**Hand-over after the visit: standard lens for film reflex cameras**

The customer sells refurbished 35 mm film reflex cameras and has no new standard lens to go with them. They want a fully mechanical, manual-focus 50 mm lens (within 5%) for the 24 x 36 mm frame, at 60,000 a year.

**In use**
- f/2 or faster, down to f/16, with a click at each marked stop and every opening within a third of a stop. A click takes under 5 N at the rim.
- Sharp from infinity to 0.5 m or nearer, within 240 degrees of turn. The setting must stay put when the camera is tilted.
- Many buyers use polarisers, so the front must not turn. Filters are M49 x 0.75 and need 3 mm of free thread.
- At most 68 mm across, 40 mm long from the flange at infinity, and 220 g.
- Hands put up to 1.5 N·m on a ring at its end stop.
- The lens gets put down on its back without a cap. Nothing that works the iris may touch the table.
- -20 to 50 °C; no rain rating.

**The camera**
- K-type bayonet: flange to film 45.46 mm, throat 44 mm, lugs 47.5 mm across and 1.4 mm thick.
- The mirror leaves 9 mm behind the flange within a 32 mm circle, and 10 mm outside it.
- The camera holds the iris open for viewing by pushing a tab anticlockwise, seen from the front, at about 19 mm radius with at most 1 N. It lets go for the exposure, and the iris must close within 30 ms. We have no drawing of that stroke.
- A feeler reads the chosen stop at about 19 mm radius, 3 mm behind the flange.

**Money and means**
Factory cost should stay under 60 euros. We have the usual means of a lens maker: presswork, moulding, die casting, turning, milling, grinding, heat treatment, plating, anodising and painting, and benches with collimators. Optical works, spring makers and fastener houses supply us.

---

## What the speed, the mirror and the polariser demand

I take f/1.9 for some margin on f/2. The entrance pupil is then 50 / 1.9 = 26.3 mm, and the front glass has 26.6 mm clear.

Focusing to 0.5 m needs 6.4 mm of extension. I give 7.3 mm, which reaches 50²/7.3 + 2 x 50 + 7.3 = 450 mm.

With a 0.03 mm blur circle, the depth of focus is 0.03 x 1.9 = 0.057 mm each way. The focusing threads may use about half of it.

At f/16 the iris is only 2.2 mm across, so small errors in its linkage matter most there.

## Choices that settle the layout

| Question | Chosen | Rejected, and why |
|---|---|---|
| Optics | Six-element double Gauss | Four elements: normally kept to about f/2.8 |
| Focusing | Two threads and a keyed barrel | One thread: the front turns, and polarisers with it |
| Thread layout | Fine thread around the steep one | End to end: 5.9 mm more makes 40.8 mm, over the 40 mm limit |
| Barrel | Aluminium | Brass: about 30 g more makes 225 g, over the limit |
| Iris cam | Steel ring running on the body | Cam edge moulded in the aperture ring: its 0.1 mm play is a quarter stop at f/16 |
| Aperture ring | Moulded | Turned and milled: 71 grooves, seven notches, a ledge and a dog to cut, against the cost aim |

## Sliding the glass without turning it

The focus ring is clamped to a brass middle helicoid. This turns in the body on a left-hand M46 x 0.5 thread, which is its bearing. Inside it, a right-hand thread of 12 mm lead drives the barrel. Two keys stop the barrel turning, so both leads add: 12.5 x 210/360 = 7.3 mm.

Eight starts of 1.5 mm pitch keep the steep thread 0.7 mm deep, which leaves 1.2 mm of barrel wall. Brass runs between the two aluminium pieces because aluminium on aluminium galls. The threads are lapped in pairs to 0.03 mm of end play in all.

A push on the barrel turns the ring with a lever of 12.5 / 2π = 2 mm. Friction resists at 21 + 23 = 44 mm, so the setting holds if friction exceeds 0.045.

A 1.5 mm pin in the body stops the focus ring at both ends. Slackening the clamp lets the fitter set infinity against that stop.

## Getting the same opening at every click

Six blades lie flat, one above the other, and run dry, because oil makes them stick. Each swings on one pin; a second pin, 7.9 mm away, runs in a slot of the drive ring. The ring turns 26 degrees from f/1.9 to f/16. Its fork slides along a post on the stop-down lever as the lens focuses.

A spring pulls the lever closed until its follower meets the cam. The camera's push opens it again. The spring pulls 1.6 N at 13.5 mm from the pivot and the camera's push acts 39.5 mm from it, so the camera needs 1.6 x 13.5 / 39.5 = 0.55 N.

The aperture ring turns the cam through a dog. The follower holds the cam to one side of the body's feet, so pressing the ring sideways does not change the opening. From f/11 to f/16 the follower moves out only 0.45 mm.

A sprung 1.5 mm ball drops into 120 degree notches. About 3 N on it gives 3 x tan 30° = 1.7 N at the bore before friction.

## Cold, light and the table top

Cooling by 40 °C closes the front glass's bore on it by 28.5 x 40 x 16e-6 = 0.02 mm, out of 0.07 mm of diametral gap. The polycarbonate aperture ring loses 0.09 mm of its 0.2 mm.

A ribbed cone in front and a shield behind trap stray light. A guard on the shield stands 9.5 mm behind the flange, beside the lever's tab, which reaches 7.5 mm.

## Materials and processes

| Pieces | Material | Process, and what it asks |
|---|---|---|
| Body, barrel, focus ring, nose, name ring, baffle, cells, spacers, retainer, iris housing | Aluminium 6061-T6 | Turned from tube, milled where needed, black anodised; thread reliefs, chamfered mouths |
| Bayonet | Aluminium 6061-T6 | Turned, milled; cutter radii at the lugs |
| Middle helicoid | Brass C360 | Turned, threads chased and lapped |
| Aperture ring; light shield | Polycarbonate; ABS | Injection moulded; 1 degree of draft |
| Grip | NBR | Compression moulded; splits in the valleys of its pyramids |
| Cam, stop-down lever | C45 strip | Progressive die, blackened; bend radius 1.5 thicknesses |
| Guide keys | 16MnCr5 | Stamped, bent, case-hardened, flanks ground |
| Blades; drive ring | Spring steel; DC01 | Blanked, blackened; the ring's rim, slots and fork milled to size |
| Clamp ring; iris cover | Aluminium 6061-T6; 5052-H32 | Blanked |
| Blade pins; posts and shoulder screws | Brass C260; stainless 304 | Cold headed; pins and posts get a tail to rivet |
| Springs | Spring steel | Coiled |

Finished glass, small screws, the set screw, grooved pins and the click ball are bought.

## Assembly

1. Sort the blade pins in steps of 0.005 mm to suit the drive ring's slots and the housing's holes, and rivet them into the blades; build the iris, both glass cells, the lever and the bayonet with its shield.
2. Press the stop pin and spring anchor into the body. Screw in the middle helicoid, then the barrel, and fit the keys.
3. Fit iris, lever, iris spring, click spring and ball. Lay on the aperture ring and cam, which lie still while the bayonet is screwed on.
4. Turn the iris in its slots until f/16 gauges right, and tighten it. Gauge f/16 again in repeated closings at both ends of the focusing travel, change an iris that strays by over a third of a stop, and screw in the cells.
5. Fit the focus ring and its clamp, and tighten at infinity on a collimator.
6. Add nose, set screw, name ring and grip.

## Check against the brief

| Target | Verdict |
|---|---|
| 50 mm within 5% | Met: 50.0 mm by the lens prescription |
| f/2 or faster, to f/16 | Met: f/1.9 to f/16, seven clicks |
| Openings within a third of a stop | **Assured at f/16 only by gauging every lens.** Estimated plays give ±0.13 stop as a rule and ±0.32 if all add; the thinnest pins in the widest slots and holes, with 1.014 - 0.965 = 0.049 mm of play where 0.02 mm is drawn, could make it ±0.5. The drive ring's slots are therefore held to +0.014 mm, like the holes, because the blade pins' spread of 0.025 mm could not make up a general ±0.05 mm, and the pins are sorted to fit both. That leaves at most 1.014 - 0.985 = 0.029 mm, or 0.32 + 0.18 x 9 / 29 = ±0.38 stop if all add. An iris that still strays by over a third of a stop in repeated closings at both ends of the focusing travel is changed before the cells go in; this costs bench time and some scrap |
| Infinity; 0.5 m | Infinity set to ±0.03 mm on each lens; nearest 0.45 m, met. Sharpness across the frame isn't shown: the prescription has to be ray-traced to the corners at f/1.9, at both distances |
| 240 degrees, front still | Met: 210 degrees, keyed barrel |
| Setting stays put | To be tested with the chosen grease |
| 68 mm, 40 mm, 220 g | Met: 61.2 mm, 34.9 mm, 195 g |
| 3 mm of filter thread | Met: 4.0 mm |
| Mirror room | Met on paper: 8.0 of 9 mm in the middle, 9.5 of 10 mm outside; try on a camera |
| Bayonet; stop feeler | Sizes met: 43.9 mm in the 44 mm throat, lugs 47.5 mm across and 1.4 mm thick; the cam's tab stands at 19 mm radius, 3 mm behind the flange. Its 7 degrees a stop must be matched to the feeler's travel |
| Tab force and stroke | 0.55 N before friction; stroke about 8.5 mm. Both to be tested on a camera |
| Click under 5 N | To be tested: 2 to 3 N estimated, up to 1 N more when opening off the camera |
| Closing in 30 ms | To be tested: 15 ms estimated |
| 1.5 N·m at the stops | Met: 57 N bends the focus pin to about 230 MPa, where its drawn steel yields at some 400 MPa; the aperture ring's ledge bears at about 25 MPa, against some 60 MPa for polycarbonate |
| Put down on its back | Met on paper: the lens leans on the guard. With a guard of 9 mm, only about 0.1 mm might be left under the tab at 0.45 m and f/16, no more than the lever's end play. The guard is therefore 9.5 mm, inside the mirror's 10 mm there, which adds about 0.5 x 32 / 42 = 0.4 mm and leaves about 0.5 mm. To be tested on a table |
| -20 to 50 °C | Fits keep their play as drawn; the aperture ring's last 0.2 - 0.09 = 0.11 mm must cover its moulding tolerance, still to be set; greases to be tested |
| 60 euros | Not costed, nor are the bench hours for 60,000 a year; both must be worked out before release. Moulded ring and shield, and stamped cam and lever, serve it |

**Trade-offs, the first still open**
- The clicks depend on grease: a dry aperture ring would need about 15 N, against the 5 N allowed. The grease must prove to last, or the ring be moulded in a PTFE-filled grade.
- The cam is steep between f/2.8 and f/1.9, with a pressure angle of 64 degrees, so its edge and bore need PTFE grease.
- The lever's end play shifts f/16 by an estimated 0.08 stop between infinity and 0.45 m.
- Overlapping rings keep out coarse dust, but there are no seals.

design.py (build123d, millimetres) builds the pieces and their assembly, and ends with product, the parts list, where each made piece names the folder of its shop programs. Its other words: bodies: what moves as one, the first standing still; joins: how the copies of a body hold; joints: a tree, each at 0 in the pose drawn; stops: copies that meet at the end of a range; loops: pins that close a linkage; couples: gears, screws, belts and cables; followers: pushed along until they touch; springs: their two ends; order: each copy with the way it comes from, and how far; show: about six seconds of the product at work; stands: false if it is held, hung or bolted down; mounted: what a wall, door or bench holds; along: threaded on before the wire is fixed; part_of: the larger machine; yearly: how many are made in a year; spec: the ratings, loads, sizes and flows of such a product; tolerances: datums, sizes and fits that matter, by piece. Part 1 of 2:

FILE: design.py
from itertools import accumulate
from math import asin, copysign, cos, degrees, inf, radians, sin, sqrt, tan

from build123d import *

# Sizes that end in _Z are heights above the mounting flange, those in _R radii, those in _AT degrees about the optical axis.
FLANGE = 9.5  # above the floor, which the lever guard touches
INDEX_AT = -90
PLAY, FIT, DRAFT = 0.05, 0.02, 1  # running and close play, which come off the shaft; degrees in a mould
EDGE, LEAD_IN, CORNER, BEND = 0.2, 0.3, 0.4, 1.5  # chamfers, the radius of stamped corners, and that of bends in thicknesses
FINE, RELIEF_W, UNDERCUT, RECESS = 0.5, 1, 0.4, 0.1  # pitch of the inner threads; their reliefs on a spigot and in a bore
SCREW_D, SCREW_PITCH, SCREW_CLEAR, HEAD_D, HEAD_H, SCREW_L, LONG_SCREW_L = 1.6, 0.35, 1.8, 2.8, 0.5, 3, 6  # JCIS 10-70 type 2
DOWEL_D, ANCHOR_D, DOWEL_L, HOOK_D, HOOK_W, HOOK_H = 1.5, 2, 6, 1, 0.8, 1.2  # grooved pins DIN 1473, and DIN 1469 with its neck

# Double Gauss, f = 50.0, image set to 45.46 behind the flange at infinity
CURVES = (32, 76, 20.4, 31, 13.5, -14.8, 73, -21.2, inf, -34.5)
SPACINGS = (3.3, 0.2, 3.9, 3.3, 10.8, 1.2, 5.1, 0.2, 3.1)  # glass: nd 1.713, 1.713, 1.689, 1.648, 1.713, 1.744
VERTEX_Z = list(accumulate(SPACINGS, lambda z, step: z - step, initial=30.6))

# Lens cells
GLASS_GAP, FRONT_R, PAIR_R, REAR_R = 0.035, 14.25, 13, 11.75  # bores
FRONT_CLEAR_R, PAIR_CLEAR_R, HOLLOW_R, REAR_CLEAR_R = 13.3, 12.4, 9.5, 10.8
FRONT_SEAT_R, FRONT_SEAT_Z, REAR_SEAT_R, REAR_SEAT_Z = 11.8, 19, 10.5, 8.6
FRONT_CELL_THREAD_R, BAFFLE_THREAD_R, FRONT_CELL_R, FRONT_CELL_L, SPIGOT_L = 15.5, 16, 16.4, 11.3, 3  # M31 and M32
REAR_CELL_THREAD_R, RETAINER_R, REAR_CELL_R, REAR_CELL_L = 13, 12.5, 13.9, 9  # M26 and M25; at infinity the cell stands 8 behind the flange
SPANNER_W, SPANNER_H = 1, 0.4
PIN_ROOM, HOLLOW_LAND = 0.5, 0.3  # barrel, front cell and glass keep clear of the blade pins, which slide forward when the lens points down

PLATE_R, PLATE_T, PILOT_R, PILOT_H, WEB_R, WEB_T = 28.9, 1.6, 27.3, 0.5, 15.6, 0.5
THROAT_R, BAYONET_L, BAYONET_BORE_R = 22, 4.8, 20.3
LUG_R, LUG_T, LUG_GAPS, LUG_CUTTER = 23.75, 1.4, ((45, 103), (165, 223), (281, 347)), 4
LOCK_AT, LOCK_R, LOCK_W, LOCK_L, LOCK_H = 35, 26.6, 2.2, 3.4, 1
TAB_SLOTS = ((18.2, -10, 25, 4), (18.6, 199, 251, 3))  # slots along an arc: radius, from, to, width
MOUNT_SCREW_D, MOUNT_PITCH, MOUNT_SCREW_L, MOUNT_CLEAR, MOUNT_HEAD_D, SINK = 2, 0.4, 5, 2.2, 3.5, 0.2
SHIELD_R, SHIELD_RIM_R, SHIELD_T, SHIELD_SCREW_R, SHIELD_SCREWS_AT = 14.3, 19.9, 1.1, 17.8, (100, 280)
GUARD_R, GUARD_AT = 18.6, (37, 60)  # beside the lever's tab, out of the way of the camera's mirror and actuator

# Body, whose band carries the index
INDEX_R, INDEX_Z, INDEX_H = 29.1, 9.95, 5.45
TICKS, TICK_W, TICK_L, TICK_H, POINTER_W, POINTER_L = (3.8, 7.6, 10.5, 15.2), 0.4, 1.7, 0.3, 1.2, 4.2  # depth of field at f/4, 8, 11, 16
BODY_BORE_R, JOURNAL_R, BOLT_R, NECK_R, NECK_Z, FINE_R = 21.9, 27.6, 24, 25, 18, 23  # M46 left hand
FEET_AT, FOOT_ARC, FOOT_R, FOOT_Z, SEAT_Z, PAD_Z, PADS_AT = (74, 191, 322), 12, 26.1, 3, 6, 4.4, (36, 136)
FOOT_HOLE_H, SMALL_HOLE_H, ANCHOR_HOLE_H, PIVOT_HOLE_H = 4.8, 3.7, 2.7, 4.4
KEYS_AT, KEY_W, KEY_T, KEY_R, KEY_TOP_Z, KEY_SCREW_R, KEY_HOLES, KEY_FOOT_W = (100, 280), 4, 0.8, 19.8, 16.1, 24.4, 6, 9.6

# Helicoids: Tr43 x 12 (P1.5) right hand and self-locking; it and the M46 are lapped in pairs to 0.03 of end play in all, and greased
THROW, HELIX_R, HELIX_H, HELIX_TIP, HELIX_PITCH, STARTS, FLANK = 210, 21.5, 0.7, 0.545, 1.5, 8, 15
MIDDLE_Z, MIDDLE_L, COLLAR_R, COLLAR_T, LEDGE_Z, LEDGE_T, LEDGE_R = 12, 9.15, 26.05, 1.2, 20.1, 1.2, 25.4
CLAMP_T, CLAMP_SCREW_R, CLAMP_SCREWS_AT = 1.2, 23.9, (0, 120, 240)
INNER_Z, INNER_L, HELIX_L, INNER_BORE_R, WALL_T, KEYWAY_R, KEYWAY_L = 12.6, 21.7, 17.2, 19.6, 3.3, 18.3, 11.5
STOP_R, STOP_AT, STOP_Z, STOP_RECESS_W, STOP_RECESS_H = 26.5, 90, 11.6, 2, 2.5

# Focus ring and grip
FOCUS_Z, FOCUS_L, FOCUS_R, FOCUS_BORE_R, LIP_R, LIP_H = 15.9, 16.2, 28.15, 26.7, 28.3, 0.7
GRIP_Z, GRIP_R, GRIP_T, PYRAMID_H, ROW_H, ROWS, COLUMNS = 23.2, 27.5, 0.8, 0.7, 2.5, 3, 84
STRETCH = 0.5  # the grip's bore is drawn as moulded, its outside as stretched on

# Nose, name ring and baffle
NOSE_Z, NOSE_L, NOSE_R, RIM_R, RIM_H, STEP_H, NOSE_FLOOR = 31, 11.2, 26.5, 25.75, 2.35, 0.65, 4
FILTER_R, FILTER_PITCH = 24.5, 0.75  # M49 x 0.75 filter thread; its ridges are cut but drawn plain
NOSE_THREAD_R, LAND_L, SET_SCREW_Z, SET_SCREW_L = 20.75, 1.4, 33.4, 5  # M41.5; the set screw bears on a plain land ahead of it
NAME_H, NAME_R, CONE_R, CONE_H = 3.2, 20.2, 17, 2.2
RIBS, RIB_W, RIB_H = 18, 0.2, 0.43

# Aperture ring, moulded; its journal, notches and click ball take a silicone grease
APERTURE_Z, APERTURE_L, APERTURE_R, APERTURE_REAR_R, SHOULDER_W, SHOULDER_H = 0.15, 9.7, 30.6, 30.4, 1.1, 0.5
GROOVES, GROOVE_STEP, GROOVE_AT, GROOVE_R, GROOVE_D, GROOVE_L = 71, 4.2, 14, 30.55, 1, 4.9  # the first is measured from the f/1.9 mark
MARK_H, MARK_L, MARK_AT = 8.6, 1.4, 1.1
CLICKS, CLICK_STEP, SETTING, OVERRUN = 7, 7, 2.5, 0.5
CLICK_Z, CLICK_AT, NOTCH_H, NOTCH_ANGLE, BALL_D, POCKET_D, POCKET_H = 8, 150, 0.35, 120, 1.5, 1.6, 4.6
CAM_Z, CAM_T, CAM_R, CAM_ARM, DOG_AT, DOG_W, DOG_R = 2.2, 0.6, 28.9, (198.5, 272), 235, 3, 27.4  # the cam's edge and bore take a PTFE grease
METER_TAB_AT, METER_TAB_R, METER_TAB_Z, METER_TAB_W = 204, 19, -3, 3

# Iris. It closes clockwise, seen from the front; the slant of its slots gives the drive ring over 2 degrees for each stop
STOP_DOWN, HELD_OPEN, BACKSTOP = 17.9, -0.12, 6.4  # iris radius x f-number; the ends of its travel, in stops below f/1.9
BLADES, BLADES_AT, BLADE_T, BLADE_STEP, OPEN_R = 6, 20, 0.08, 0.09, 9.7
BLADE_ARCS = (15.9, 3, -54), (13.9, -60, -89), (15.8, -104, -108), (OPEN_R, -146, 8)  # heel, notch, lobe and working edge
PIN_R, PIN_AT, SLOT_SLANT, SLOT_ENDS_R, HEAD_ROOM_W, HEAD_ROOM_H = 15.2, -30, 41, (15.55, 10.55), 1.5, 0.45
PIN_D, PIN_L, PIN_TAIL = 1, 1.45, 0.7
IRIS_R, FLOOR_T, CHAMBER_R, DRIVE_R, DRIVE_H, DRIVE_T, RIM_T, BOSS_L, COVER_R = 9.3, 1.2, 16.25, 16.65, 2.2, 0.5, 2.85, 4.3, 16
IRIS_SCREW_R, IRIS_SCREWS_AT, IRIS_SET = 18.1, (60, 180, 300), 2  # the unit is turned in its slots until f/16 gauges right; its open stop turns with it
POST_R, FORK_AT, FORK_W, FORK_R, WINDOW_W = 18.2, 1, 4.8, 19.3, 4
FORK_RECESS, POST_SLOT, COVER_NOTCH = (POST_R, -35, 10, WINDOW_W), (18.05, -29, 4, 3), (19, -27, 2, 4.5)

# Stop-down lever. A K lens is twisted on clockwise, seen from the front, so the camera pushes the tab anticlockwise, which opens the iris
LEVER_T, LEVER_R, LEVER_W, LEVER_TAB_R, LEVER_TAB_W, LEVER_TAB_Z = 1, 16.8, 4, 18.6, 3.5, -7.5
PIVOT_AT, ELBOW_AT, FOLLOWER_AT, GUIDE_AT, ARM_END_AT, LEVER_TAB_AT, EAR_AT = 167, 185, 268, -2, 8, 19, (-6, 26)
POST_D, POST_L, POST_TAIL, RIVET_H, IRIS_POST_D, IRIS_POST_L, IRIS_COLLAR_D, IRIS_COLLAR_H = 1.8, 1.4, 1.3, 0.35, 2, 12.2, 3.2, 0.5
AXLE_D, AXLE_L, AXLE_HEAD_D, AXLE_SLOT, AXLE_SINK_D, END_PLAY = 2.5, 2.1, 3.7, 0.5, 1.8, 0.1  # the shoulder screws
ANCHOR_AT, HOOK_R, HOOK_AT, HOOK_L, HOOK_HOLE, TAIL_W = 45, 23.5, 128, 2.2, 1.2, 3.6
IRIS_SPRING_D, IRIS_WIRE, CLICK_SPRING_D, CLICK_WIRE = 2, 0.25, 1.45, 0.25


def polar(radius, angle, z=0):
    return Vector(radius * cos(radians(angle)), radius * sin(radians(angle)), z)


def swung(centre, angle):
    return Pos(centre) * Rot(Z=angle) * Pos(-centre)


def glass_z(surface, radius):
    curve = CURVES[surface]
    return VERTEX_Z[surface] - radius**2 / (curve + copysign(sqrt(curve**2 - radius**2), curve))


def angle_between(a, b):
    return degrees(asin(a.normalized().cross(b.normalized()).Z))


PIVOT, GUIDE, POST, BLADE_PIVOT, BLADE_PIN = polar(BOLT_R, PIVOT_AT), polar(BOLT_R, GUIDE_AT), polar(POST_R, FORK_AT), polar(PIN_R, 0), polar(PIN_R, PIN_AT)
FOLLOWER, HOOK, ANCHOR = polar(LEVER_R, FOLLOWER_AT), polar(HOOK_R, HOOK_AT), polar(BOLT_R, ANCHOR_AT)
SLOT_WAY = -polar(1, PIN_AT - SLOT_SLANT)


def slot_point(radius):
    """Where the drive ring's slot crosses this radius."""
    return BLADE_PIN + SLOT_WAY * (PIN_R * cos(radians(SLOT_SLANT)) - sqrt(radius**2 - (PIN_R * sin(radians(SLOT_SLANT))) ** 2))


def linkage(stop):
    """Degrees that blade, drive ring and lever have turned, so many stops below f/1.9."""
    radius = STOP_DOWN / (2 * 2 ** (stop / 2) - 0.1 * max(0, 1 - stop) ** 2)
    blade = -2 * degrees(asin((OPEN_R - radius / (1.05 - 0.05 * radius / OPEN_R)) / (2 * PIN_R)))  # a hexagon has 5% more radius than its flats
    pin = (swung(BLADE_PIVOT, blade) * Pos(BLADE_PIN)).position
    ring = angle_between(slot_point(pin.length), pin)
    fork = polar(1, FORK_AT + ring)
    post = fork * (PIVOT.dot(fork) + sqrt(PIVOT.dot(fork) ** 2 - BOLT_R**2 + (POST - PIVOT).length ** 2))
    return blade, ring, angle_between(POST - PIVOT, post - PIVOT)


def cam_turn(stop):
    """Degrees that the cam lets the lever turn. From f/1.9 to f/2.8 it is an even ramp, so that the follower does not wedge."""
    return linkage(stop)[2] if stop > 1 else (1 - stop) * linkage(0)[2] + stop * linkage(1)[2]


BLADE_TURN, DRIVE_TURN, LEVER_TURN = linkage(SETTING)
CAM_TRACK = [(Rot(Z=-k / 4 * CLICK_STEP) * swung(PIVOT, cam_turn(k / 4)) * Pos(FOLLOWER)).position for k in range(-2, 4 * CLICKS - 1)]
PIN_TRACK = Edge.make_three_point_arc(*((swung(BLADE_PIVOT, linkage(stop)[0]) * Pos(BLADE_PIN)).position for stop in (HELD_OPEN, SETTING, BACKSTOP)))
DRIVE_SLOT = Edge.make_line(*map(slot_point, SLOT_ENDS_R))
BLADE_PLACES = [Rot(Z=BLADES_AT + k * 360 / BLADES) for k in range(BLADES)]
POST_ARC = degrees((WINDOW_W - IRIS_POST_D) / 2 / POST_R)
POST_WINDOW = POST_R, FORK_AT + linkage(BACKSTOP)[1] + POST_ARC, FORK_AT + linkage(HELD_OPEN)[1] - POST_ARC, WINDOW_W
LEVER_POSE = swung(PIVOT, LEVER_TURN)
SPRING_LINE = (LEVER_POSE * Pos(HOOK)).position - ANCHOR
IRIS_SPRING_L = SPRING_LINE.length - ANCHOR_D / 2 - HOOK_L
ANCHOR_Z = SEAT_Z + ANCHOR_HOLE_H - DOWEL_L
PARTING_Z, POCKET_R = APERTURE_Z + APERTURE_L - GROOVE_L, JOURNAL_R - 2 * PLAY - POCKET_H
CLICK_SPRING_L = JOURNAL_R + (CLICK_Z - PARTING_Z) * tan(radians(DRAFT)) - BALL_D - POCKET_R

HELIX_ROOT_R, LEAD = HELIX_R - HELIX_H, STARTS * HELIX_PITCH
NUT_R, NUT_START, STROKE = HELIX_ROOT_R + 2 * PLAY, INNER_Z - MIDDLE_Z + HELIX_PITCH / 2, (LEAD + FINE) * THROW / 360
STOP_ARC = degrees((STOP_RECESS_W - DOWEL_D) / 2 / STOP_R)
STOP_RECESS = STOP_R - 2 * PLAY, STOP_AT - THROW + STOP_ARC, STOP_AT - STOP_ARC, STOP_RECESS_W
FRONT_CELL_Z, REAR_CELL_Z, FRONT_SPIGOT_L = INNER_Z + RIM_T + DRIVE_T + WALL_T, INNER_Z - BOSS_L, WALL_T - PIN_ROOM
BAFFLE_Z, FRONT_SPACER_Z, RETAINER_Z = glass_z(0, FRONT_CLEAR_R), glass_z(2, PAIR_CLEAR_R), REAR_CELL_Z - REAR_CELL_L
RETAINER_L = glass_z(9, REAR_CLEAR_R) - RETAINER_Z

LUG_SLOTS = [(THROAT_R - 2 * PLAY + LUG_CUTTER / 2, *gap, LUG_CUTTER) for gap in LUG_GAPS]
FEET = [(foot - FOOT_ARC / 2, foot + FOOT_ARC / 2) for foot in FEET_AT]
WINDOWS = [(FEET[0][1], PADS_AT[1], SEAT_Z), (PADS_AT[1], FEET[1][0], PAD_Z), (FEET[1][1], FEET[2][0], SEAT_Z),
           (FEET[2][1] - 360, PADS_AT[0], PAD_Z), (PADS_AT[0], FEET[0][0], SEAT_Z)]
IRIS_SLOTS = [(IRIS_SCREW_R, angle - IRIS_SET, angle + IRIS_SET, SCREW_CLEAR) for angle in IRIS_SCREWS_AT]
KEY_SCREWS = [Vector(sqrt(KEY_SCREW_R**2 - y**2), y) for y in (-KEY_HOLES / 2, KEY_HOLES / 2)]
BODY_HOLES = {  # from the rear: places, diameter, depth
    "mount screws": ([polar(BOLT_R, foot) for foot in FEET_AT], MOUNT_SCREW_D, FOOT_HOLE_H),
    "key screws": ([place.rotate(Axis.Z, key) + (0, 0, SEAT_Z - PLATE_T) for key in KEYS_AT for place in KEY_SCREWS], SCREW_D, SMALL_HOLE_H),
    "shoulder screws": ([place + (0, 0, PAD_Z - PLATE_T) for place in (PIVOT, GUIDE)], SCREW_D, PIVOT_HOLE_H),
    "spring anchor": ([ANCHOR + (0, 0, SEAT_Z - PLATE_T)], ANCHOR_D, ANCHOR_HOLE_H)}

# Engraved strokes: radius, degrees from the index, height in the piece, width, length, direction
INDEX_MARKS = [(INDEX_R, side * tick, INDEX_Z + INDEX_H - PLATE_T, TICK_W, 2 * TICK_L, 90) for tick in TICKS for side in (-1, 1)]
POINTER = INDEX_R, 0, INDEX_Z + INDEX_H / 2 - PLATE_T, POINTER_W, POINTER_L, 90
OPEN_MARK = [(APERTURE_R, 0, MARK_H + (TICK_L - TICK_W) / 2, TICK_W, TICK_L, 90), (APERTURE_R, MARK_AT, MARK_H, TICK_W, MARK_L, 0)]

# Bent tabs: where they leave the sheet, thickness, width, length
KEY_TAB = Pos(KEY_R + (1 + BEND) * KEY_T, 0) * Rot(Z=180), KEY_T, KEY_W - 2 * FIT, KEY_TOP_Z - SEAT_Z
METER_TAB = Rot(Z=METER_TAB_AT) * Pos(METER_TAB_R + (1 + BEND) * CAM_T, 0) * Rot(Y=180), CAM_T, METER_TAB_W, CAM_Z - METER_TAB_Z
LEVER_TAB = Rot(Z=LEVER_TAB_AT) * Pos(LEVER_TAB_R + (1 + BEND) * LEVER_T, 0) * Rot(Y=180), LEVER_T, LEVER_TAB_W, PAD_Z - LEVER_T - LEVER_TAB_Z


def turned(*corners):
    """Revolves a half section of (radius, height) corners; a third size chamfers that corner."""
    with BuildSketch() as half:
        Polygon(*(corner[:2] for corner in corners), align=None)
        for radius, height, size in (corner for corner in corners if len(corner) == 3):
            chamfer(half.vertices().sort_by_distance((radius, height))[0], size)
    revolve(Plane.XZ * half.sketch, Axis.Z)


def sector(inner, outer, start, end, mode=Mode.ADD):
    with BuildLine() as outline:
        a, b = (CenterArc((0, 0), radius, start, end - start) for radius in (inner, outer))
        Line(a @ 0, b @ 0)
        Line(a @ 1, b @ 1)
    make_face(outline.edges(), mode=mode)


def arc_slot(radius, start, end, width, mode=Mode.ADD):
    SlotArc(Edge.make_circle(radius, start_angle=start, end_angle=end), width, mode=mode)


def round_off(outline, radius):
    """Rounds the sharp corners of a stamped outline."""
    edges = outline.face().outer_wire().order_edges()
    corners = [a @ 1 for a, b in zip(edges, edges[1:] + edges) if (a % 1).get_angle(b % 0) > 15]
    fillet([outline.vertices().sort_by_distance(corner)[0] for corner in corners], radius)


def around(radius, angles, z=0):
    return Locations(*(Rot(Z=angle) * Pos(radius, 0, z) for angle in angles))


def bore(place, diameter, depth):
    """A blind hole, down from place."""
    with Locations(place):
        Cylinder(diameter / 2, depth, align=(Align.CENTER, Align.CENTER, Align.MAX), mode=Mode.SUBTRACT)


def bent_tab(place, thickness, width, length):
    """A tab that leaves the upper face of a sheet at place, along x, and is bent up."""
    radius = BEND * thickness
    with BuildSketch(Plane(place * Pos(Z=radius) * Rot(X=90))) as side:
        sector(radius, radius + thickness, -90, 0)
        with Locations((radius, 0)):
            Rectangle(thickness, length - radius, align=Align.MIN)
        with Locations((0, -radius)):
            Rectangle(2 * thickness, thickness, align=Align.MAX)
    extrude(side.sketch, width / 2, both=True)


def helicoid(crest, root, start, length):
    """Cuts the multi-start thread; one groove passes +x at the height start."""
    mouth = crest + copysign(EDGE, crest - root)
    half = HELIX_TIP / 2 + abs(mouth - root) * tan(radians(FLANK))
    with BuildSketch(Plane.XZ) as section:
        Polygon((root, -HELIX_TIP / 2), (root, HELIX_TIP / 2), (mouth, half), (mouth, -half), align=None)
    groove = sweep(section.sketch, Edge.make_helix(LEAD, LEAD, crest), is_frenet=True, mode=Mode.PRIVATE)
    with Locations(*((0, 0, start % HELIX_PITCH + k * HELIX_PITCH) for k in range(-STARTS - 1, int(length / HELIX_PITCH) + 1))):
        add(groove, mode=Mode.SUBTRACT)


def engrave(radius, angle, z, width, length, rotation):
    """A V stroke 0.4 wide with round ends, cut from the front; a wider one is drawn as its outline."""
    lift = 0.1
    flare = 2 * lift * tan(radians(30))
    with BuildSketch(Plane.XZ.offset(radius * cos(radians(angle)) + lift)) as stroke:
        with Locations((radius * sin(radians(angle)), z)):
            SlotOverall(length + flare, width + flare, rotation)
            if width > 2 * TICK_W:
                SlotOverall(length - 2 * TICK_W - flare, width - 2 * TICK_W - flare, rotation, mode=Mode.SUBTRACT)
    extrude(stroke.sketch, -TICK_H - lift, taper=30, mode=Mode.SUBTRACT)


def spanner_slots(z):
    with Locations((0, 0, z)):
        Box(2 * BODY_BORE_R, SPANNER_W, 2 * SPANNER_H, mode=Mode.SUBTRACT)

def make_bayonet():
    pilot, lug = PLATE_T + PILOT_H, LUG_T - BAYONET_L
    with BuildPart() as bayonet:
        turned((WEB_R, PLATE_T), (FOOT_R, PLATE_T), (FOOT_R, pilot), (PILOT_R, pilot), (PILOT_R, PLATE_T),
               (PLATE_R, PLATE_T), (PLATE_R, 0, EDGE), (THROAT_R - PLAY, 0), (THROAT_R - PLAY, lug), (LUG_R, lug), (LUG_R, -BAYONET_L, LEAD_IN),
               (BAYONET_BORE_R, -BAYONET_L, LEAD_IN), (BAYONET_BORE_R, -WEB_T), (WEB_R, -WEB_T))
        for lead_in, depth, taper in ((0, LUG_T, 0), (LEAD_IN, 2 * LEAD_IN, 45)):  # the gaps between the lugs, and their chamfer
            with BuildSketch(Plane.XY.offset(-BAYONET_L)):
                for radius, start, end, width in LUG_SLOTS:
                    arc_slot(radius, start, end, width + 2 * lead_in)
            extrude(amount=depth, taper=taper, mode=Mode.SUBTRACT)
        with BuildSketch():
            with around(LOCK_R, [LOCK_AT]):
                SlotOverall(LOCK_L, LOCK_W)
        extrude(amount=LOCK_H, mode=Mode.SUBTRACT)
        with BuildSketch(Plane.XY.offset(-WEB_T)):
            for slot in TAB_SLOTS:
                arc_slot(*slot)
            with around(SHIELD_SCREW_R, SHIELD_SCREWS_AT):
                Circle(SCREW_D / 2)
        extrude(amount=PLATE_T + WEB_T, mode=Mode.SUBTRACT)
        with around(BOLT_R, FEET_AT), Locations(Rot(X=180)):
            CounterSinkHole(MOUNT_CLEAR / 2, MOUNT_HEAD_D / 2 + SINK, PLATE_T, 90)
    return bayonet.part


def make_light_shield():
    lean = (BAYONET_L - WEB_T) * tan(radians(DRAFT))
    with BuildPart() as shield:
        turned((SHIELD_R, 0), (SHIELD_RIM_R, 0), (SHIELD_RIM_R, -SHIELD_T), (SHIELD_R + SHIELD_T + 2 * lean, -SHIELD_T),
               (SHIELD_R + SHIELD_T + lean, WEB_T - BAYONET_L), (SHIELD_R + lean, WEB_T - BAYONET_L))
        fillet(shield.edges().filter_by_position(Axis.Z, -SHIELD_T - PLAY, PLAY - SHIELD_T).sort_by(SortBy.LENGTH)[0], SHIELD_T / 2)
        with BuildSketch(Plane.XY.offset(-SHIELD_T)) as guard:
            sector(GUARD_R, SHIELD_RIM_R, *GUARD_AT)
            round_off(guard, CORNER)
        extrude(amount=WEB_T + SHIELD_T - FLANGE, taper=DRAFT)
        with BuildSketch():
            for radius, start, end, width in TAB_SLOTS:
                arc_slot(radius + 1, start, end, width + 2)
            with around(SHIELD_SCREW_R, SHIELD_SCREWS_AT):
                Circle(SCREW_CLEAR / 2)
        extrude(amount=-SHIELD_T, mode=Mode.SUBTRACT)
    return shield.part


def make_body():
    foot, band, top, neck = (z - PLATE_T for z in (FOOT_Z, INDEX_Z, INDEX_Z + INDEX_H, NECK_Z))
    journal = JOURNAL_R - 2 * PLAY
    with BuildPart() as body:
        turned((BODY_BORE_R, 0, EDGE), (FOOT_R - PLAY, 0, LEAD_IN), (FOOT_R - PLAY, foot), (journal, foot, LEAD_IN), (journal, band), (INDEX_R, band),
               (INDEX_R, top, LEAD_IN), (NECK_R, top), (NECK_R, neck, EDGE), (FINE_R, neck), (FINE_R, band + RELIEF_W),
               (FINE_R + RECESS, band + RELIEF_W), (FINE_R + RECESS, band), (BODY_BORE_R, band))
        for start, end, z in WINDOWS:
            with BuildSketch():
                sector(BODY_BORE_R - 1, JOURNAL_R + 1, start, end)
            extrude(amount=z - PLATE_T, mode=Mode.SUBTRACT)
        for places, diameter, depth in BODY_HOLES.values():
            for place in places:
                bore(Pos(place) * Rot(X=180), diameter, depth)
        with Locations(*BODY_HOLES["shoulder screws"][0]):
            Cone(AXLE_SINK_D / 2, 0, AXLE_SINK_D / 2, align=(Align.CENTER, Align.CENTER, Align.MIN), mode=Mode.SUBTRACT)
        bore(Rot(Z=CLICK_AT) * Pos(journal, 0, CLICK_Z - PLATE_T) * Rot(Y=90), POCKET_D, POCKET_H)
        bore(Pos(polar(STOP_R, STOP_AT, top)), DOWEL_D, INDEX_Z + INDEX_H - STOP_Z)
        for mark in (*INDEX_MARKS, POINTER):
            engrave(*mark)
    return body.part


def make_guide_key():
    with BuildPart() as key:
        with BuildSketch() as foot:
            Circle(JOURNAL_R - 1)
            with Locations((BODY_BORE_R, 0)):
                Rectangle(KEY_FOOT_W, KEY_FOOT_W, align=(Align.MIN, Align.CENTER), mode=Mode.INTERSECT)
            round_off(foot, 2 * CORNER)
        extrude(amount=-KEY_T)
        bent_tab(*KEY_TAB)
        with Locations(*KEY_SCREWS):
            Hole(SCREW_CLEAR / 2, KEY_T)
    return key.part


def make_middle_helicoid(threaded=True):
    ledge = LEDGE_Z - MIDDLE_Z
    collar = ledge - COLLAR_T
    with BuildPart() as middle:
        turned((NUT_R, 0, HELIX_H + PLAY), (FINE_R, 0, LEAD_IN), (FINE_R, collar - RELIEF_W), (FINE_R - UNDERCUT, collar - RELIEF_W),
               (FINE_R - UNDERCUT, collar), (COLLAR_R - PLAY, collar), (COLLAR_R - PLAY, ledge), (LEDGE_R - 2 * PLAY, ledge),
               (LEDGE_R - 2 * PLAY, MIDDLE_L, EDGE), (NUT_R, MIDDLE_L, HELIX_H + PLAY))
        if threaded:
            helicoid(NUT_R, NUT_R + HELIX_H, NUT_START, MIDDLE_L)
        with around(CLAMP_SCREW_R, CLAMP_SCREWS_AT, MIDDLE_L):
            Hole(SCREW_D / 2, MIDDLE_L - collar)
    return middle.part


def make_inner_helicoid(threaded=True):
    wall = RIM_T + DRIVE_T
    with BuildPart() as inner:
        turned((INNER_BORE_R, 0, LEAD_IN), (HELIX_R, 0, HELIX_H + PLAY), (HELIX_R, HELIX_L - HELIX_H), (NOSE_THREAD_R, HELIX_L),
               (NOSE_THREAD_R, INNER_L - LAND_L - UNDERCUT), (NOSE_THREAD_R - UNDERCUT, INNER_L - LAND_L), (NOSE_THREAD_R - UNDERCUT, INNER_L),
               (INNER_BORE_R, INNER_L), (INNER_BORE_R, wall + WALL_T),
               (FRONT_CELL_THREAD_R, wall + WALL_T), (FRONT_CELL_THREAD_R, wall + PIN_ROOM), (COVER_R, wall + PIN_ROOM), (COVER_R, wall), (INNER_BORE_R, wall))
        if threaded:
            helicoid(HELIX_R, HELIX_ROOT_R, 0, HELIX_L)
        with BuildSketch():
            with around(HELIX_R, KEYS_AT):
                SlotCenterToCenter(2 * (HELIX_R - KEYWAY_R), KEY_W)
        extrude(amount=KEYWAY_L, mode=Mode.SUBTRACT)
        with BuildSketch(Plane.XY.offset(wall)):
            for slot in (POST_SLOT, *IRIS_SLOTS):
                arc_slot(*slot)
        extrude(amount=WALL_T, mode=Mode.SUBTRACT)
    return inner.part


def make_focus_ring():
    ledge, groove = LEDGE_Z - FOCUS_Z, GRIP_Z - FOCUS_Z
    with BuildPart() as ring:
        turned((COLLAR_R, 0, LEAD_IN), (FOCUS_R, 0, EDGE), (FOCUS_R, groove), (GRIP_R, groove), (GRIP_R, groove + ROWS * ROW_H),
               (LIP_R, groove + ROWS * ROW_H), (LIP_R, FOCUS_L - LIP_H), (FOCUS_BORE_R + LEAD_IN, FOCUS_L), (FOCUS_BORE_R, FOCUS_L - LEAD_IN),
               (FOCUS_BORE_R, ledge + LEDGE_T), (LEDGE_R, ledge + LEDGE_T), (LEDGE_R, ledge), (COLLAR_R, ledge))
        with BuildSketch():  # the stop pin runs in this recess
            arc_slot(*STOP_RECESS)
        extrude(amount=STOP_RECESS_H, mode=Mode.SUBTRACT)
    return ring.part


def make_grip():
    base, tip = GRIP_R + GRIP_T, GRIP_R + GRIP_T + PYRAMID_H
    with BuildPart() as grip:
        turned((GRIP_R - STRETCH, 0), *((tip if k % 2 else base, k * ROW_H / 2) for k in range(2 * ROWS + 1)), (GRIP_R - STRETCH, ROWS * ROW_H))
        with BuildSketch():
            Polygon(*(polar(base + PLAY + PYRAMID_H * (k % 2), k * 180 / COLUMNS) for k in range(2 * COLUMNS)), align=None)
        extrude(amount=ROWS * ROW_H, mode=Mode.INTERSECT)
    return grip.part


def make_clamp_ring():
    with BuildPart() as ring:
        with BuildSketch():
            Circle(FOCUS_BORE_R - 0.2)
            Circle(HELIX_R + LEAD_IN, mode=Mode.SUBTRACT)
            with around(CLAMP_SCREW_R, CLAMP_SCREWS_AT):
                Circle(SCREW_CLEAR / 2, mode=Mode.SUBTRACT)
        extrude(amount=CLAMP_T)
    return ring.part


def make_nose():
    seat, rim = INNER_Z + INNER_L - NOSE_Z, NOSE_L - RIM_H
    with BuildPart() as nose:
        turned((NOSE_THREAD_R, 0), (NOSE_R, 0, EDGE), (NOSE_R, rim - STEP_H), (RIM_R, rim), (RIM_R, NOSE_L, EDGE), (FILTER_R, NOSE_L),
               (FILTER_R, NOSE_FLOOR + RELIEF_W), (FILTER_R + RECESS, NOSE_FLOOR + RELIEF_W), (FILTER_R + RECESS, NOSE_FLOOR),
               (INNER_BORE_R, NOSE_FLOOR), (INNER_BORE_R, seat), (NOSE_THREAD_R + RECESS, seat),
               (NOSE_THREAD_R + RECESS, seat - RELIEF_W), (NOSE_THREAD_R, seat - RELIEF_W))
        bore(Pos(0, NOSE_R, SET_SCREW_Z - NOSE_Z) * Rot(X=-90), SCREW_D, NOSE_R - NOSE_THREAD_R + EDGE)
    return nose.part


def make_name_ring():
    lip = NAME_H - CONE_H
    with BuildPart() as ring:
        turned((FILTER_R, 0, LEAD_IN), (FILTER_R, NAME_H, EDGE), (NAME_R + 0.1, NAME_H), (NAME_R, NAME_H - EDGE), (CONE_R, lip),
               (CONE_R, lip - LEAD_IN), (FILTER_R - 2, lip - LEAD_IN), (FILTER_R - 2, 0))
    return ring.part


def make_baffle():
    """The ribbed cone, which is also the front retainer."""
    top = FRONT_CLEAR_R + RIBS * RIB_W
    ribs = [(FRONT_CLEAR_R + (k + step) * RIB_W, (k + 1) * RIB_H) for k in range(RIBS - 1) for step in (0, 1)]
    with BuildPart() as baffle:
        turned((FRONT_CLEAR_R, 0), *ribs, (top - RIB_W, RIBS * RIB_H), (top + 1, RIBS * RIB_H), (top + 1, (RIBS - 1) * RIB_H),
               (BAFFLE_THREAD_R, SPIGOT_L + FINE), (BAFFLE_THREAD_R, 0, LEAD_IN))
    return baffle.part


def make_front_cell():
    """Its flange centres it in the barrel, and brings the spanner slots out from under the baffle."""
    seat, step, bottom = FRONT_SEAT_Z - FRONT_CELL_Z, FRONT_SPACER_Z - 0.35 - FRONT_CELL_Z, BAFFLE_Z - FINE - FRONT_CELL_Z
    with BuildPart() as cell:
        turned((FRONT_SEAT_R, -FRONT_SPIGOT_L), (FRONT_CELL_THREAD_R, -FRONT_SPIGOT_L, LEAD_IN), (FRONT_CELL_THREAD_R, -RELIEF_W),
               (FRONT_CELL_THREAD_R - UNDERCUT, -RELIEF_W), (FRONT_CELL_THREAD_R - UNDERCUT, 0), (FRONT_CELL_R, 0), (FRONT_CELL_R, bottom - 1),
               (INNER_BORE_R - FIT, bottom - 1, LEAD_IN), (INNER_BORE_R - FIT, FRONT_CELL_L, EDGE), (BAFFLE_THREAD_R, FRONT_CELL_L),
               (BAFFLE_THREAD_R, bottom + RELIEF_W), (BAFFLE_THREAD_R + RECESS, bottom + RELIEF_W), (BAFFLE_THREAD_R + RECESS, bottom),
               (FRONT_R, bottom, LEAD_IN), (FRONT_R, step), (PAIR_R, step, LEAD_IN), (PAIR_R, seat), (FRONT_SEAT_R, seat))
        spanner_slots(FRONT_CELL_L)
    return cell.part


def make_front_spacer():
    top = glass_z(1, FRONT_CLEAR_R) - FRONT_SPACER_Z
    with BuildPart() as spacer:
        turned((PAIR_CLEAR_R, 0), (FRONT_R - PLAY, 0, LEAD_IN), (FRONT_R - PLAY, top), (FRONT_CLEAR_R, top), (PAIR_CLEAR_R, 0.5))
    return spacer.part


def make_rear_cell():
    seat, bottom = REAR_SEAT_Z - REAR_CELL_Z, RETAINER_L + RELIEF_W - LEAD_IN - REAR_CELL_L
    with BuildPart() as cell:
        turned((REAR_SEAT_R, SPIGOT_L), (REAR_CELL_THREAD_R, SPIGOT_L, LEAD_IN), (REAR_CELL_THREAD_R, RELIEF_W),
               (REAR_CELL_THREAD_R - UNDERCUT, RELIEF_W), (REAR_CELL_THREAD_R - UNDERCUT, 0), (REAR_CELL_R, 0), (REAR_CELL_R, -REAR_CELL_L, EDGE),
               (RETAINER_R, -REAR_CELL_L), (RETAINER_R, bottom - RELIEF_W), (RETAINER_R + RECESS, bottom - RELIEF_W), (RETAINER_R + RECESS, bottom),
               (REAR_R, bottom, EDGE), (REAR_R, seat), (REAR_SEAT_R, seat))
        spanner_slots(-REAR_CELL_L)
    return cell.part


def make_rear_spacer():
    top = glass_z(7, REAR_CLEAR_R) - VERTEX_Z[8]
    with BuildPart() as spacer:
        turned((REAR_CLEAR_R, 0), (REAR_R - PLAY, 0), (REAR_R - PLAY, top, LEAD_IN), (REAR_CLEAR_R, top))
    return spacer.part


def make_rear_retainer():
    with BuildPart() as retainer:
        turned((REAR_CLEAR_R, 0), (RETAINER_R, 0), (RETAINER_R, RETAINER_L, LEAD_IN), (REAR_CLEAR_R, RETAINER_L))
        spanner_slots(0)
    return retainer.part


def glass(front, back, *rim):
    """The glass between two surfaces, about its front vertex; rim runs from the one to the other."""
    # A cemented pair is drawn as one piece
    rim = [(radius, z - VERTEX_Z[front]) for radius, z in rim]
    with BuildPart() as lens:
        with BuildSketch(Plane.XZ):
            with BuildLine():
                poles = [(0, VERTEX_Z[surface] - VERTEX_Z[front]) for surface in (front, back)]
                Polyline(*rim)
                Line(*poles)
                for surface, pole, end in zip((front, back), poles, (rim[0], rim[-1])):
                    Line(pole, end) if CURVES[surface] == inf else TangentArc(pole, end, tangent=(1, 0))
            make_face()
        revolve(axis=Axis.Z)
    return lens.part


def make_front_element():
    rim, land = FRONT_R - GLASS_GAP, glass_z(1, FRONT_CLEAR_R)
    return glass(0, 1, (rim, glass_z(0, rim)), (rim, land), (FRONT_CLEAR_R, land))


def make_front_doublet():
    rim, step, land = PAIR_R - GLASS_GAP, FRONT_SEAT_R - 0.3, glass_z(4, HOLLOW_R)
    return glass(2, 4, (rim, glass_z(2, rim)), (rim, FRONT_SEAT_Z), (step, FRONT_SEAT_Z), (HOLLOW_R + HOLLOW_LAND, land), (HOLLOW_R, land))


def make_rear_doublet():
    rim, step, land = REAR_R - GLASS_GAP, REAR_SEAT_R - 0.3, glass_z(5, IRIS_R)
    return glass(5, 7, (IRIS_R, land), (step, land), (step, REAR_SEAT_Z), (rim, REAR_SEAT_Z), (rim, glass_z(7, rim)))


def make_rear_element():
    rim = REAR_R - GLASS_GAP
    return glass(8, 9, (rim, VERTEX_Z[8]), (rim, glass_z(9, rim)))

def make_iris_housing():
    """The ends of the post's window stop the iris, wide open and just past f/16."""
    roof = 0.2
    with BuildPart() as housing:
        turned((IRIS_R, FLOOR_T), (CHAMBER_R, FLOOR_T), (CHAMBER_R, DRIVE_H), (DRIVE_R, DRIVE_H), (DRIVE_R, RIM_T),
               (INNER_BORE_R - FIT, RIM_T, LEAD_IN), (INNER_BORE_R - FIT, 0), (REAR_CELL_R, 0), (REAR_CELL_R, -BOSS_L), (REAR_CELL_THREAD_R, -BOSS_L),
               (REAR_CELL_THREAD_R, roof - RELIEF_W), (REAR_CELL_THREAD_R + RECESS, roof - RELIEF_W), (REAR_CELL_THREAD_R + RECESS, roof), (IRIS_R, roof))
        with BuildSketch():
            arc_slot(*POST_WINDOW)
            with PolarLocations(PIN_R, BLADES, BLADES_AT):
                Circle(PIN_D / 2)
            with around(IRIS_SCREW_R, IRIS_SCREWS_AT + KEYS_AT):
                Circle(SCREW_D / 2)
        extrude(amount=RIM_T, mode=Mode.SUBTRACT)
        with BuildSketch(Plane.XY.offset(DRIVE_H - EDGE)):
            arc_slot(*FORK_RECESS)
        extrude(amount=RIM_T, mode=Mode.SUBTRACT)
        with BuildSketch(Plane.XY.offset(FLOOR_T)):  # room for the rivet heads
            with Locations(*BLADE_PLACES):
                SlotArc(PIN_TRACK, HEAD_ROOM_W)
        extrude(amount=-HEAD_ROOM_H, mode=Mode.SUBTRACT)
    return housing.part


def make_iris_blade():
    """Its back is notched for the next blade's pins, and its lobe stays under the drive ring."""
    with BuildPart() as blade:
        with BuildSketch() as outline:
            with BuildLine():
                arcs = [CenterArc((0, 0), radius, a, b - a) for radius, a, b in BLADE_ARCS]
                for one, other in zip(arcs, arcs[1:] + arcs):
                    Line(one @ 1, other @ 0)
            make_face()
            round_off(outline, CORNER)
            with Locations(BLADE_PIVOT, BLADE_PIN):
                Circle(PIN_TAIL / 2, mode=Mode.SUBTRACT)
        extrude(amount=BLADE_T)
    return blade.part


def stud(diameter, length, tail, sheet, head, collar=0):
    """A pin that stands on z = 0, or on a collar there; its tail is riveted through the sheet below."""
    foot = [(diameter / 2, IRIS_COLLAR_H), (collar / 2, IRIS_COLLAR_H, EDGE), (collar / 2, 0)] if collar else [(diameter / 2, 0)]
    with BuildPart() as pin:
        turned((0, length), (diameter / 2, length, diameter / 10), *foot, (tail / 2, 0), (tail / 2, -sheet),
               (0.75 * tail, -sheet), (0.75 * tail, -sheet - head), (0, -sheet - head))
    return pin.part


def make_blade_pin():
    return stud(PIN_D - FIT, PIN_L, PIN_TAIL, BLADE_T, RIVET_H)


def make_lever_post():
    return stud(POST_D, POST_L, POST_TAIL, LEVER_T, RIVET_H)


def make_iris_post():
    return stud(IRIS_POST_D - 2 * FIT, IRIS_POST_L, IRIS_POST_D, LEVER_T, 2 * RIVET_H, IRIS_COLLAR_D)


def make_shoulder_screw(shank=SCREW_D, slotted=True):
    """One is the lever's pivot; the head of the other keeps the lever's far end on its pad."""
    journal, shoulder = AXLE_D / 2 - PLAY, LEVER_T + END_PLAY
    with BuildPart() as screw:
        turned((0, AXLE_L), (AXLE_HEAD_D / 2, AXLE_L, EDGE), (AXLE_HEAD_D / 2, shoulder), (journal, shoulder),
               (journal, 0), (shank / 2, 0), (shank / 2, -SCREW_L, EDGE), (0, -SCREW_L))
        if slotted:
            with Locations((0, 0, AXLE_L)):
                Box(2 * AXLE_HEAD_D, AXLE_SLOT, 2 * AXLE_SLOT, mode=Mode.SUBTRACT)
    return screw.part


def make_drive_ring(stock=0):
    """Rim, slots and fork are punched with stock on them, and finished in one set-up."""
    with BuildPart() as ring:
        with BuildSketch() as outline:
            Circle(DRIVE_R - FIT + stock)
            Rectangle(FORK_R, FORK_W, FORK_AT, align=(Align.MIN, Align.CENTER))
            round_off(outline, CORNER)
            with around(FORK_R, [FORK_AT]):
                SlotCenterToCenter(2 * (FORK_R - POST_R + UNDERCUT), IRIS_POST_D - 2 * stock, mode=Mode.SUBTRACT)
            Circle(IRIS_R + 0.1, mode=Mode.SUBTRACT)
            with Locations(*BLADE_PLACES):
                SlotArc(DRIVE_SLOT, PIN_D - 2 * stock, mode=Mode.SUBTRACT)
        extrude(amount=DRIVE_T)
    return ring.part


def make_iris_cover():
    with BuildPart() as cover:
        with BuildSketch() as outline:
            Circle(INNER_BORE_R - 2 * PLAY)
            arc_slot(*COVER_NOTCH, Mode.SUBTRACT)
            round_off(outline, CORNER)
            Circle(COVER_R, mode=Mode.SUBTRACT)
            with around(IRIS_SCREW_R, IRIS_SCREWS_AT + KEYS_AT):
                Circle(SCREW_CLEAR / 2, mode=Mode.SUBTRACT)
        extrude(amount=DRIVE_T)
    return cover.part


def make_aperture_ring():
    """Drawn with its f/1.9 mark at the index. Its ledge stops on two feet of the body, and its dog turns the cam."""
    parting, seat, recess = PARTING_Z - APERTURE_Z, CAM_Z + CAM_T + 2 * PLAY - APERTURE_Z, PLATE_R + EDGE
    lean = GROOVE_L * tan(radians(DRAFT))
    with BuildPart() as ring:
        turned((recess + PLAY, 0), (APERTURE_REAR_R, 0, EDGE), (APERTURE_R, parting), (APERTURE_R - lean, APERTURE_L - SHOULDER_H),
               (APERTURE_R - SHOULDER_W, APERTURE_L), (JOURNAL_R + lean, APERTURE_L, LEAD_IN), (JOURNAL_R, parting),
               (JOURNAL_R + EDGE, parting), (JOURNAL_R + EDGE + PLAY, seat), (recess, seat))
        with BuildSketch(Plane.XY.offset(parting)):
            sector(FOOT_R + EDGE, recess, FEET[1][1] + OVERRUN, FEET[2][0] - OVERRUN - (CLICKS - 1) * CLICK_STEP)
        extrude(amount=seat - parting, taper=DRAFT)
        with BuildSketch(Plane.XY.offset(seat)):
            with around(DOG_R + EDGE, [DOG_AT]):
                Rectangle(recess - DOG_R, DOG_W - 2 * PLAY, align=(Align.MIN, Align.CENTER))
        extrude(amount=-CAM_T - 2 * EDGE)
        with BuildSketch(Plane.XY.offset(APERTURE_L)):
            with PolarLocations(GROOVE_R, GROOVES, INDEX_AT + GROOVE_AT, GROOVES * GROOVE_STEP):
                Circle((GROOVE_D + lean) / 2)
            with around(JOURNAL_R + lean, [CLICK_AT - k * CLICK_STEP for k in range(CLICKS)]):
                half = 2 * NOTCH_H * tan(radians(NOTCH_ANGLE / 2))
                Polygon((NOTCH_H, 0), (-NOTCH_H, half), (-NOTCH_H, -half), align=None)
        extrude(amount=-GROOVE_L, taper=DRAFT, mode=Mode.SUBTRACT)
        for mark in OPEN_MARK:
            engrave(*mark)
    return ring.part


def make_aperture_cam():
    """Cam and meter tab, drawn at f/1.9. It runs on the body's feet, where the follower holds it to one side whatever the fingers do to the ring."""
    track, root = Edge.make_spline(CAM_TRACK), METER_TAB_R + (2.5 + BEND) * CAM_T
    with BuildPart() as cam:
        with BuildSketch(mode=Mode.PRIVATE) as arm:
            sector(SHIELD_R, DOG_R, *CAM_ARM)
            with BuildLine():
                edge = Spline(*(track @ (k / 30) + (track % (k / 30)).rotate(Axis.Z, 90) * POST_D / 2 for k in range(31)))
                Polyline(edge @ 0, (0, 0), polar(root, CAM_ARM[0] - 1), (edge @ 1).normalized() * root, edge @ 1)
            make_face(mode=Mode.SUBTRACT)
        with BuildSketch(mode=Mode.PRIVATE) as hole:
            Circle(FOOT_R)
            add(arm.sketch, mode=Mode.SUBTRACT)
            round_off(hole, CORNER)
        with BuildSketch() as outline:
            Circle(CAM_R)
            with around(DOG_R, [DOG_AT]):
                Rectangle(DOG_W, DOG_W, align=(Align.MIN, Align.CENTER), mode=Mode.SUBTRACT)
            round_off(outline, CAM_T / 2)
            add(hole.sketch, mode=Mode.SUBTRACT)
        extrude(amount=CAM_T)
        bent_tab(*METER_TAB)
    return cam.part


def make_stop_down_lever():
    """Drawn with the iris open. The spring hooks into its tail, and its ear runs under the second shoulder screw."""
    inner = LEVER_R - LEVER_W / 2
    with BuildPart() as lever:
        with BuildSketch() as outline:
            sector(inner, JOURNAL_R, EAR_AT[0], ARM_END_AT)
            sector(LEVER_TAB_R + (1.5 + BEND) * LEVER_T, JOURNAL_R, *EAR_AT)
            with Locations(PIVOT):
                Circle((GUIDE - PIVOT).length - AXLE_D / 2 - 2 * PLAY, mode=Mode.INTERSECT)
                Circle(AXLE_D / 2 + 1.6)
            sector(inner, inner + LEVER_W, ELBOW_AT, 360 + FORK_AT)
            SlotArc(Edge.make_line(polar(LEVER_R, ELBOW_AT), PIVOT), LEVER_W)
            arc_slot(HOOK_R, HOOK_AT, PIVOT_AT, TAIL_W)
            round_off(outline, LEVER_T / 2)
            for place, diameter in ((PIVOT, AXLE_D), (POST, IRIS_POST_D), (FOLLOWER, POST_TAIL), (HOOK, HOOK_HOLE)):
                with Locations(place):
                    Circle(diameter / 2, mode=Mode.SUBTRACT)
        extrude(amount=LEVER_T)
        bent_tab(*LEVER_TAB)
    return lever.part


def coil(diameter, wire, length):
    # The coils alone: the iris spring's hooks, round the anchor's neck and through the lever's tail, are left out
    with BuildPart() as spring:
        turned((diameter / 2 - wire, 0), (diameter / 2, 0), (diameter / 2, length), (diameter / 2 - wire, length))
    return spring.part


def make_iris_spring():
    return coil(IRIS_SPRING_D, IRIS_WIRE, IRIS_SPRING_L)


def make_click_spring():
    return coil(CLICK_SPRING_D, CLICK_WIRE, CLICK_SPRING_L)


def cross_recess(z, size):
    with BuildSketch(Plane.XY.offset(z)) as cross:
        Rectangle(size, size / 4)
        Rectangle(size / 4, size)
    extrude(cross.sketch, -0.6, mode=Mode.SUBTRACT)


def make_screw(length=SCREW_L):
    with BuildPart() as screw:
        turned((0, HEAD_H), (HEAD_D / 2, HEAD_H, EDGE), (HEAD_D / 2, 0), (SCREW_D / 2, 0), (SCREW_D / 2, -length, EDGE), (0, -length))
        cross_recess(HEAD_H, 0.8 * SCREW_D)
    return screw.part


def make_mount_screw():
    with BuildPart() as screw:
        turned((0, 0), (MOUNT_HEAD_D / 2, 0), (MOUNT_SCREW_D / 2, (MOUNT_SCREW_D - MOUNT_HEAD_D) / 2), (MOUNT_SCREW_D / 2, -MOUNT_SCREW_L, EDGE), (0, -MOUNT_SCREW_L))
        cross_recess(0, 0.8 * MOUNT_SCREW_D)
    return screw.part


def make_set_screw():
    with BuildPart() as screw:
        turned((0, 0), (SCREW_D / 2, 0), (SCREW_D / 2, -SET_SCREW_L, SCREW_D / 4), (0, -SET_SCREW_L))
        with BuildSketch():
            RegularPolygon(0.35, 6, major_radius=False)
        extrude(amount=-1.5, mode=Mode.SUBTRACT)
    return screw.part


def make_grooved_pin(diameter=DOWEL_D):
    with BuildPart() as pin:
        turned((0, 0), (diameter / 2, 0, EDGE), (diameter / 2, DOWEL_L, EDGE), (0, DOWEL_L))
    return pin.part


def make_spring_anchor():
    with BuildPart() as pin:
        add(make_grooved_pin(ANCHOR_D))
        with BuildSketch(Plane.XY.offset(HOOK_H)):
            Circle(ANCHOR_D)
            Circle(HOOK_D / 2, mode=Mode.SUBTRACT)
        extrude(amount=HOOK_W / 2, both=True, mode=Mode.SUBTRACT)
    return pin.part


def make_click_ball():
    with BuildPart() as ball:
        Sphere(BALL_D / 2)
    return ball.part


def at(z, place=(0, 0)):
    return Pos(Vector(place)) * Pos(Z=FLANGE + z)


FLIP = Rot(X=180)
APERTURE_POSE = Rot(Z=SETTING * CLICK_STEP)
# The blades are not woven: they lie flat, one above the other, and slide dry
BLADE_POSES = [at(INNER_Z + FLOOR_T + k * BLADE_STEP) * place * swung(BLADE_PIVOT, BLADE_TURN) for k, place in enumerate(BLADE_PLACES)]
SPRING_ENDS = [at(ANCHOR_Z + HOOK_H, ANCHOR + SPRING_LINE.normalized() * (ANCHOR_D / 2 + length)).position for length in (0, IRIS_SPRING_L)]
CLICK_ENDS = [at(CLICK_Z, polar(POCKET_R + length, CLICK_AT)).position for length in (0, CLICK_SPRING_L)]
CLICK_WAY, BALL = polar(1, CLICK_AT), Pos(CLICK_ENDS[1] + polar(BALL_D / 2, CLICK_AT))

if __name__ == "__main__":
    screw, long_screw, mount_screw = make_screw(), make_screw(LONG_SCREW_L), make_mount_screw()
    key, blade, pin = make_guide_key(), make_iris_blade(), make_blade_pin()
    assembly = Compound(children=[
        at(PLATE_T) * make_body(),  # Body-1
        at(0) * make_bayonet(),  # Bayonet-1
        at(-WEB_T) * make_light_shield(),  # Light shield-1
        *[at(SEAT_Z) * Rot(Z=angle) * key for angle in KEYS_AT],  # Guide key
        at(STOP_Z, polar(STOP_R, STOP_AT)) * make_grooved_pin(),  # Grooved pin-1
        at(ANCHOR_Z, ANCHOR) * make_spring_anchor(),  # Spring anchor-1
        at(MIDDLE_Z) * make_middle_helicoid(),  # Middle helicoid-1
        at(FOCUS_Z) * make_focus_ring(),  # Focus ring-1
        at(GRIP_Z) * make_grip(),  # Grip-1
        at(LEDGE_Z + LEDGE_T) * make_clamp_ring(),  # Clamp ring-1
        at(INNER_Z) * make_inner_helicoid(),  # Inner helicoid-1
        at(NOSE_Z) * make_nose(),  # Nose-1
        at(SET_SCREW_Z, (0, NOSE_THREAD_R - UNDERCUT + SET_SCREW_L)) * Rot(X=-90) * make_set_screw(),  # Set screw-1
        at(NOSE_Z + NOSE_FLOOR) * make_name_ring(),  # Name ring-1
        at(FRONT_CELL_Z) * make_front_cell(),  # Front cell-1
        at(VERTEX_Z[0]) * make_front_element(),  # Front element-1
        at(FRONT_SPACER_Z) * make_front_spacer(),  # Front spacer-1
        at(VERTEX_Z[2]) * make_front_doublet(),  # Front doublet-1
        at(BAFFLE_Z) * make_baffle(),  # Baffle-1
        at(REAR_CELL_Z) * make_rear_cell(),  # Rear cell-1
        at(VERTEX_Z[5]) * make_rear_doublet(),  # Rear doublet-1
        at(VERTEX_Z[8]) * make_rear_spacer(),  # Rear spacer-1
        at(VERTEX_Z[8]) * make_rear_element(),  # Rear element-1
        at(RETAINER_Z) * make_rear_retainer(),  # Rear retainer-1
        at(INNER_Z) * make_iris_housing(),  # Iris housing-1
        *[pose * blade for pose in BLADE_POSES],  # Iris blade
        *[pose * place * pin for pose in BLADE_POSES for place in (Pos(BLADE_PIVOT) * FLIP, Pos(BLADE_PIN) * Pos(Z=BLADE_T))],  # Blade pin
        at(INNER_Z + DRIVE_H) * Rot(Z=DRIVE_TURN) * make_drive_ring(),  # Drive ring-1
        at(INNER_Z + RIM_T) * make_iris_cover(),  # Iris cover-1
        at(APERTURE_Z) * APERTURE_POSE * make_aperture_ring(),  # Aperture ring-1
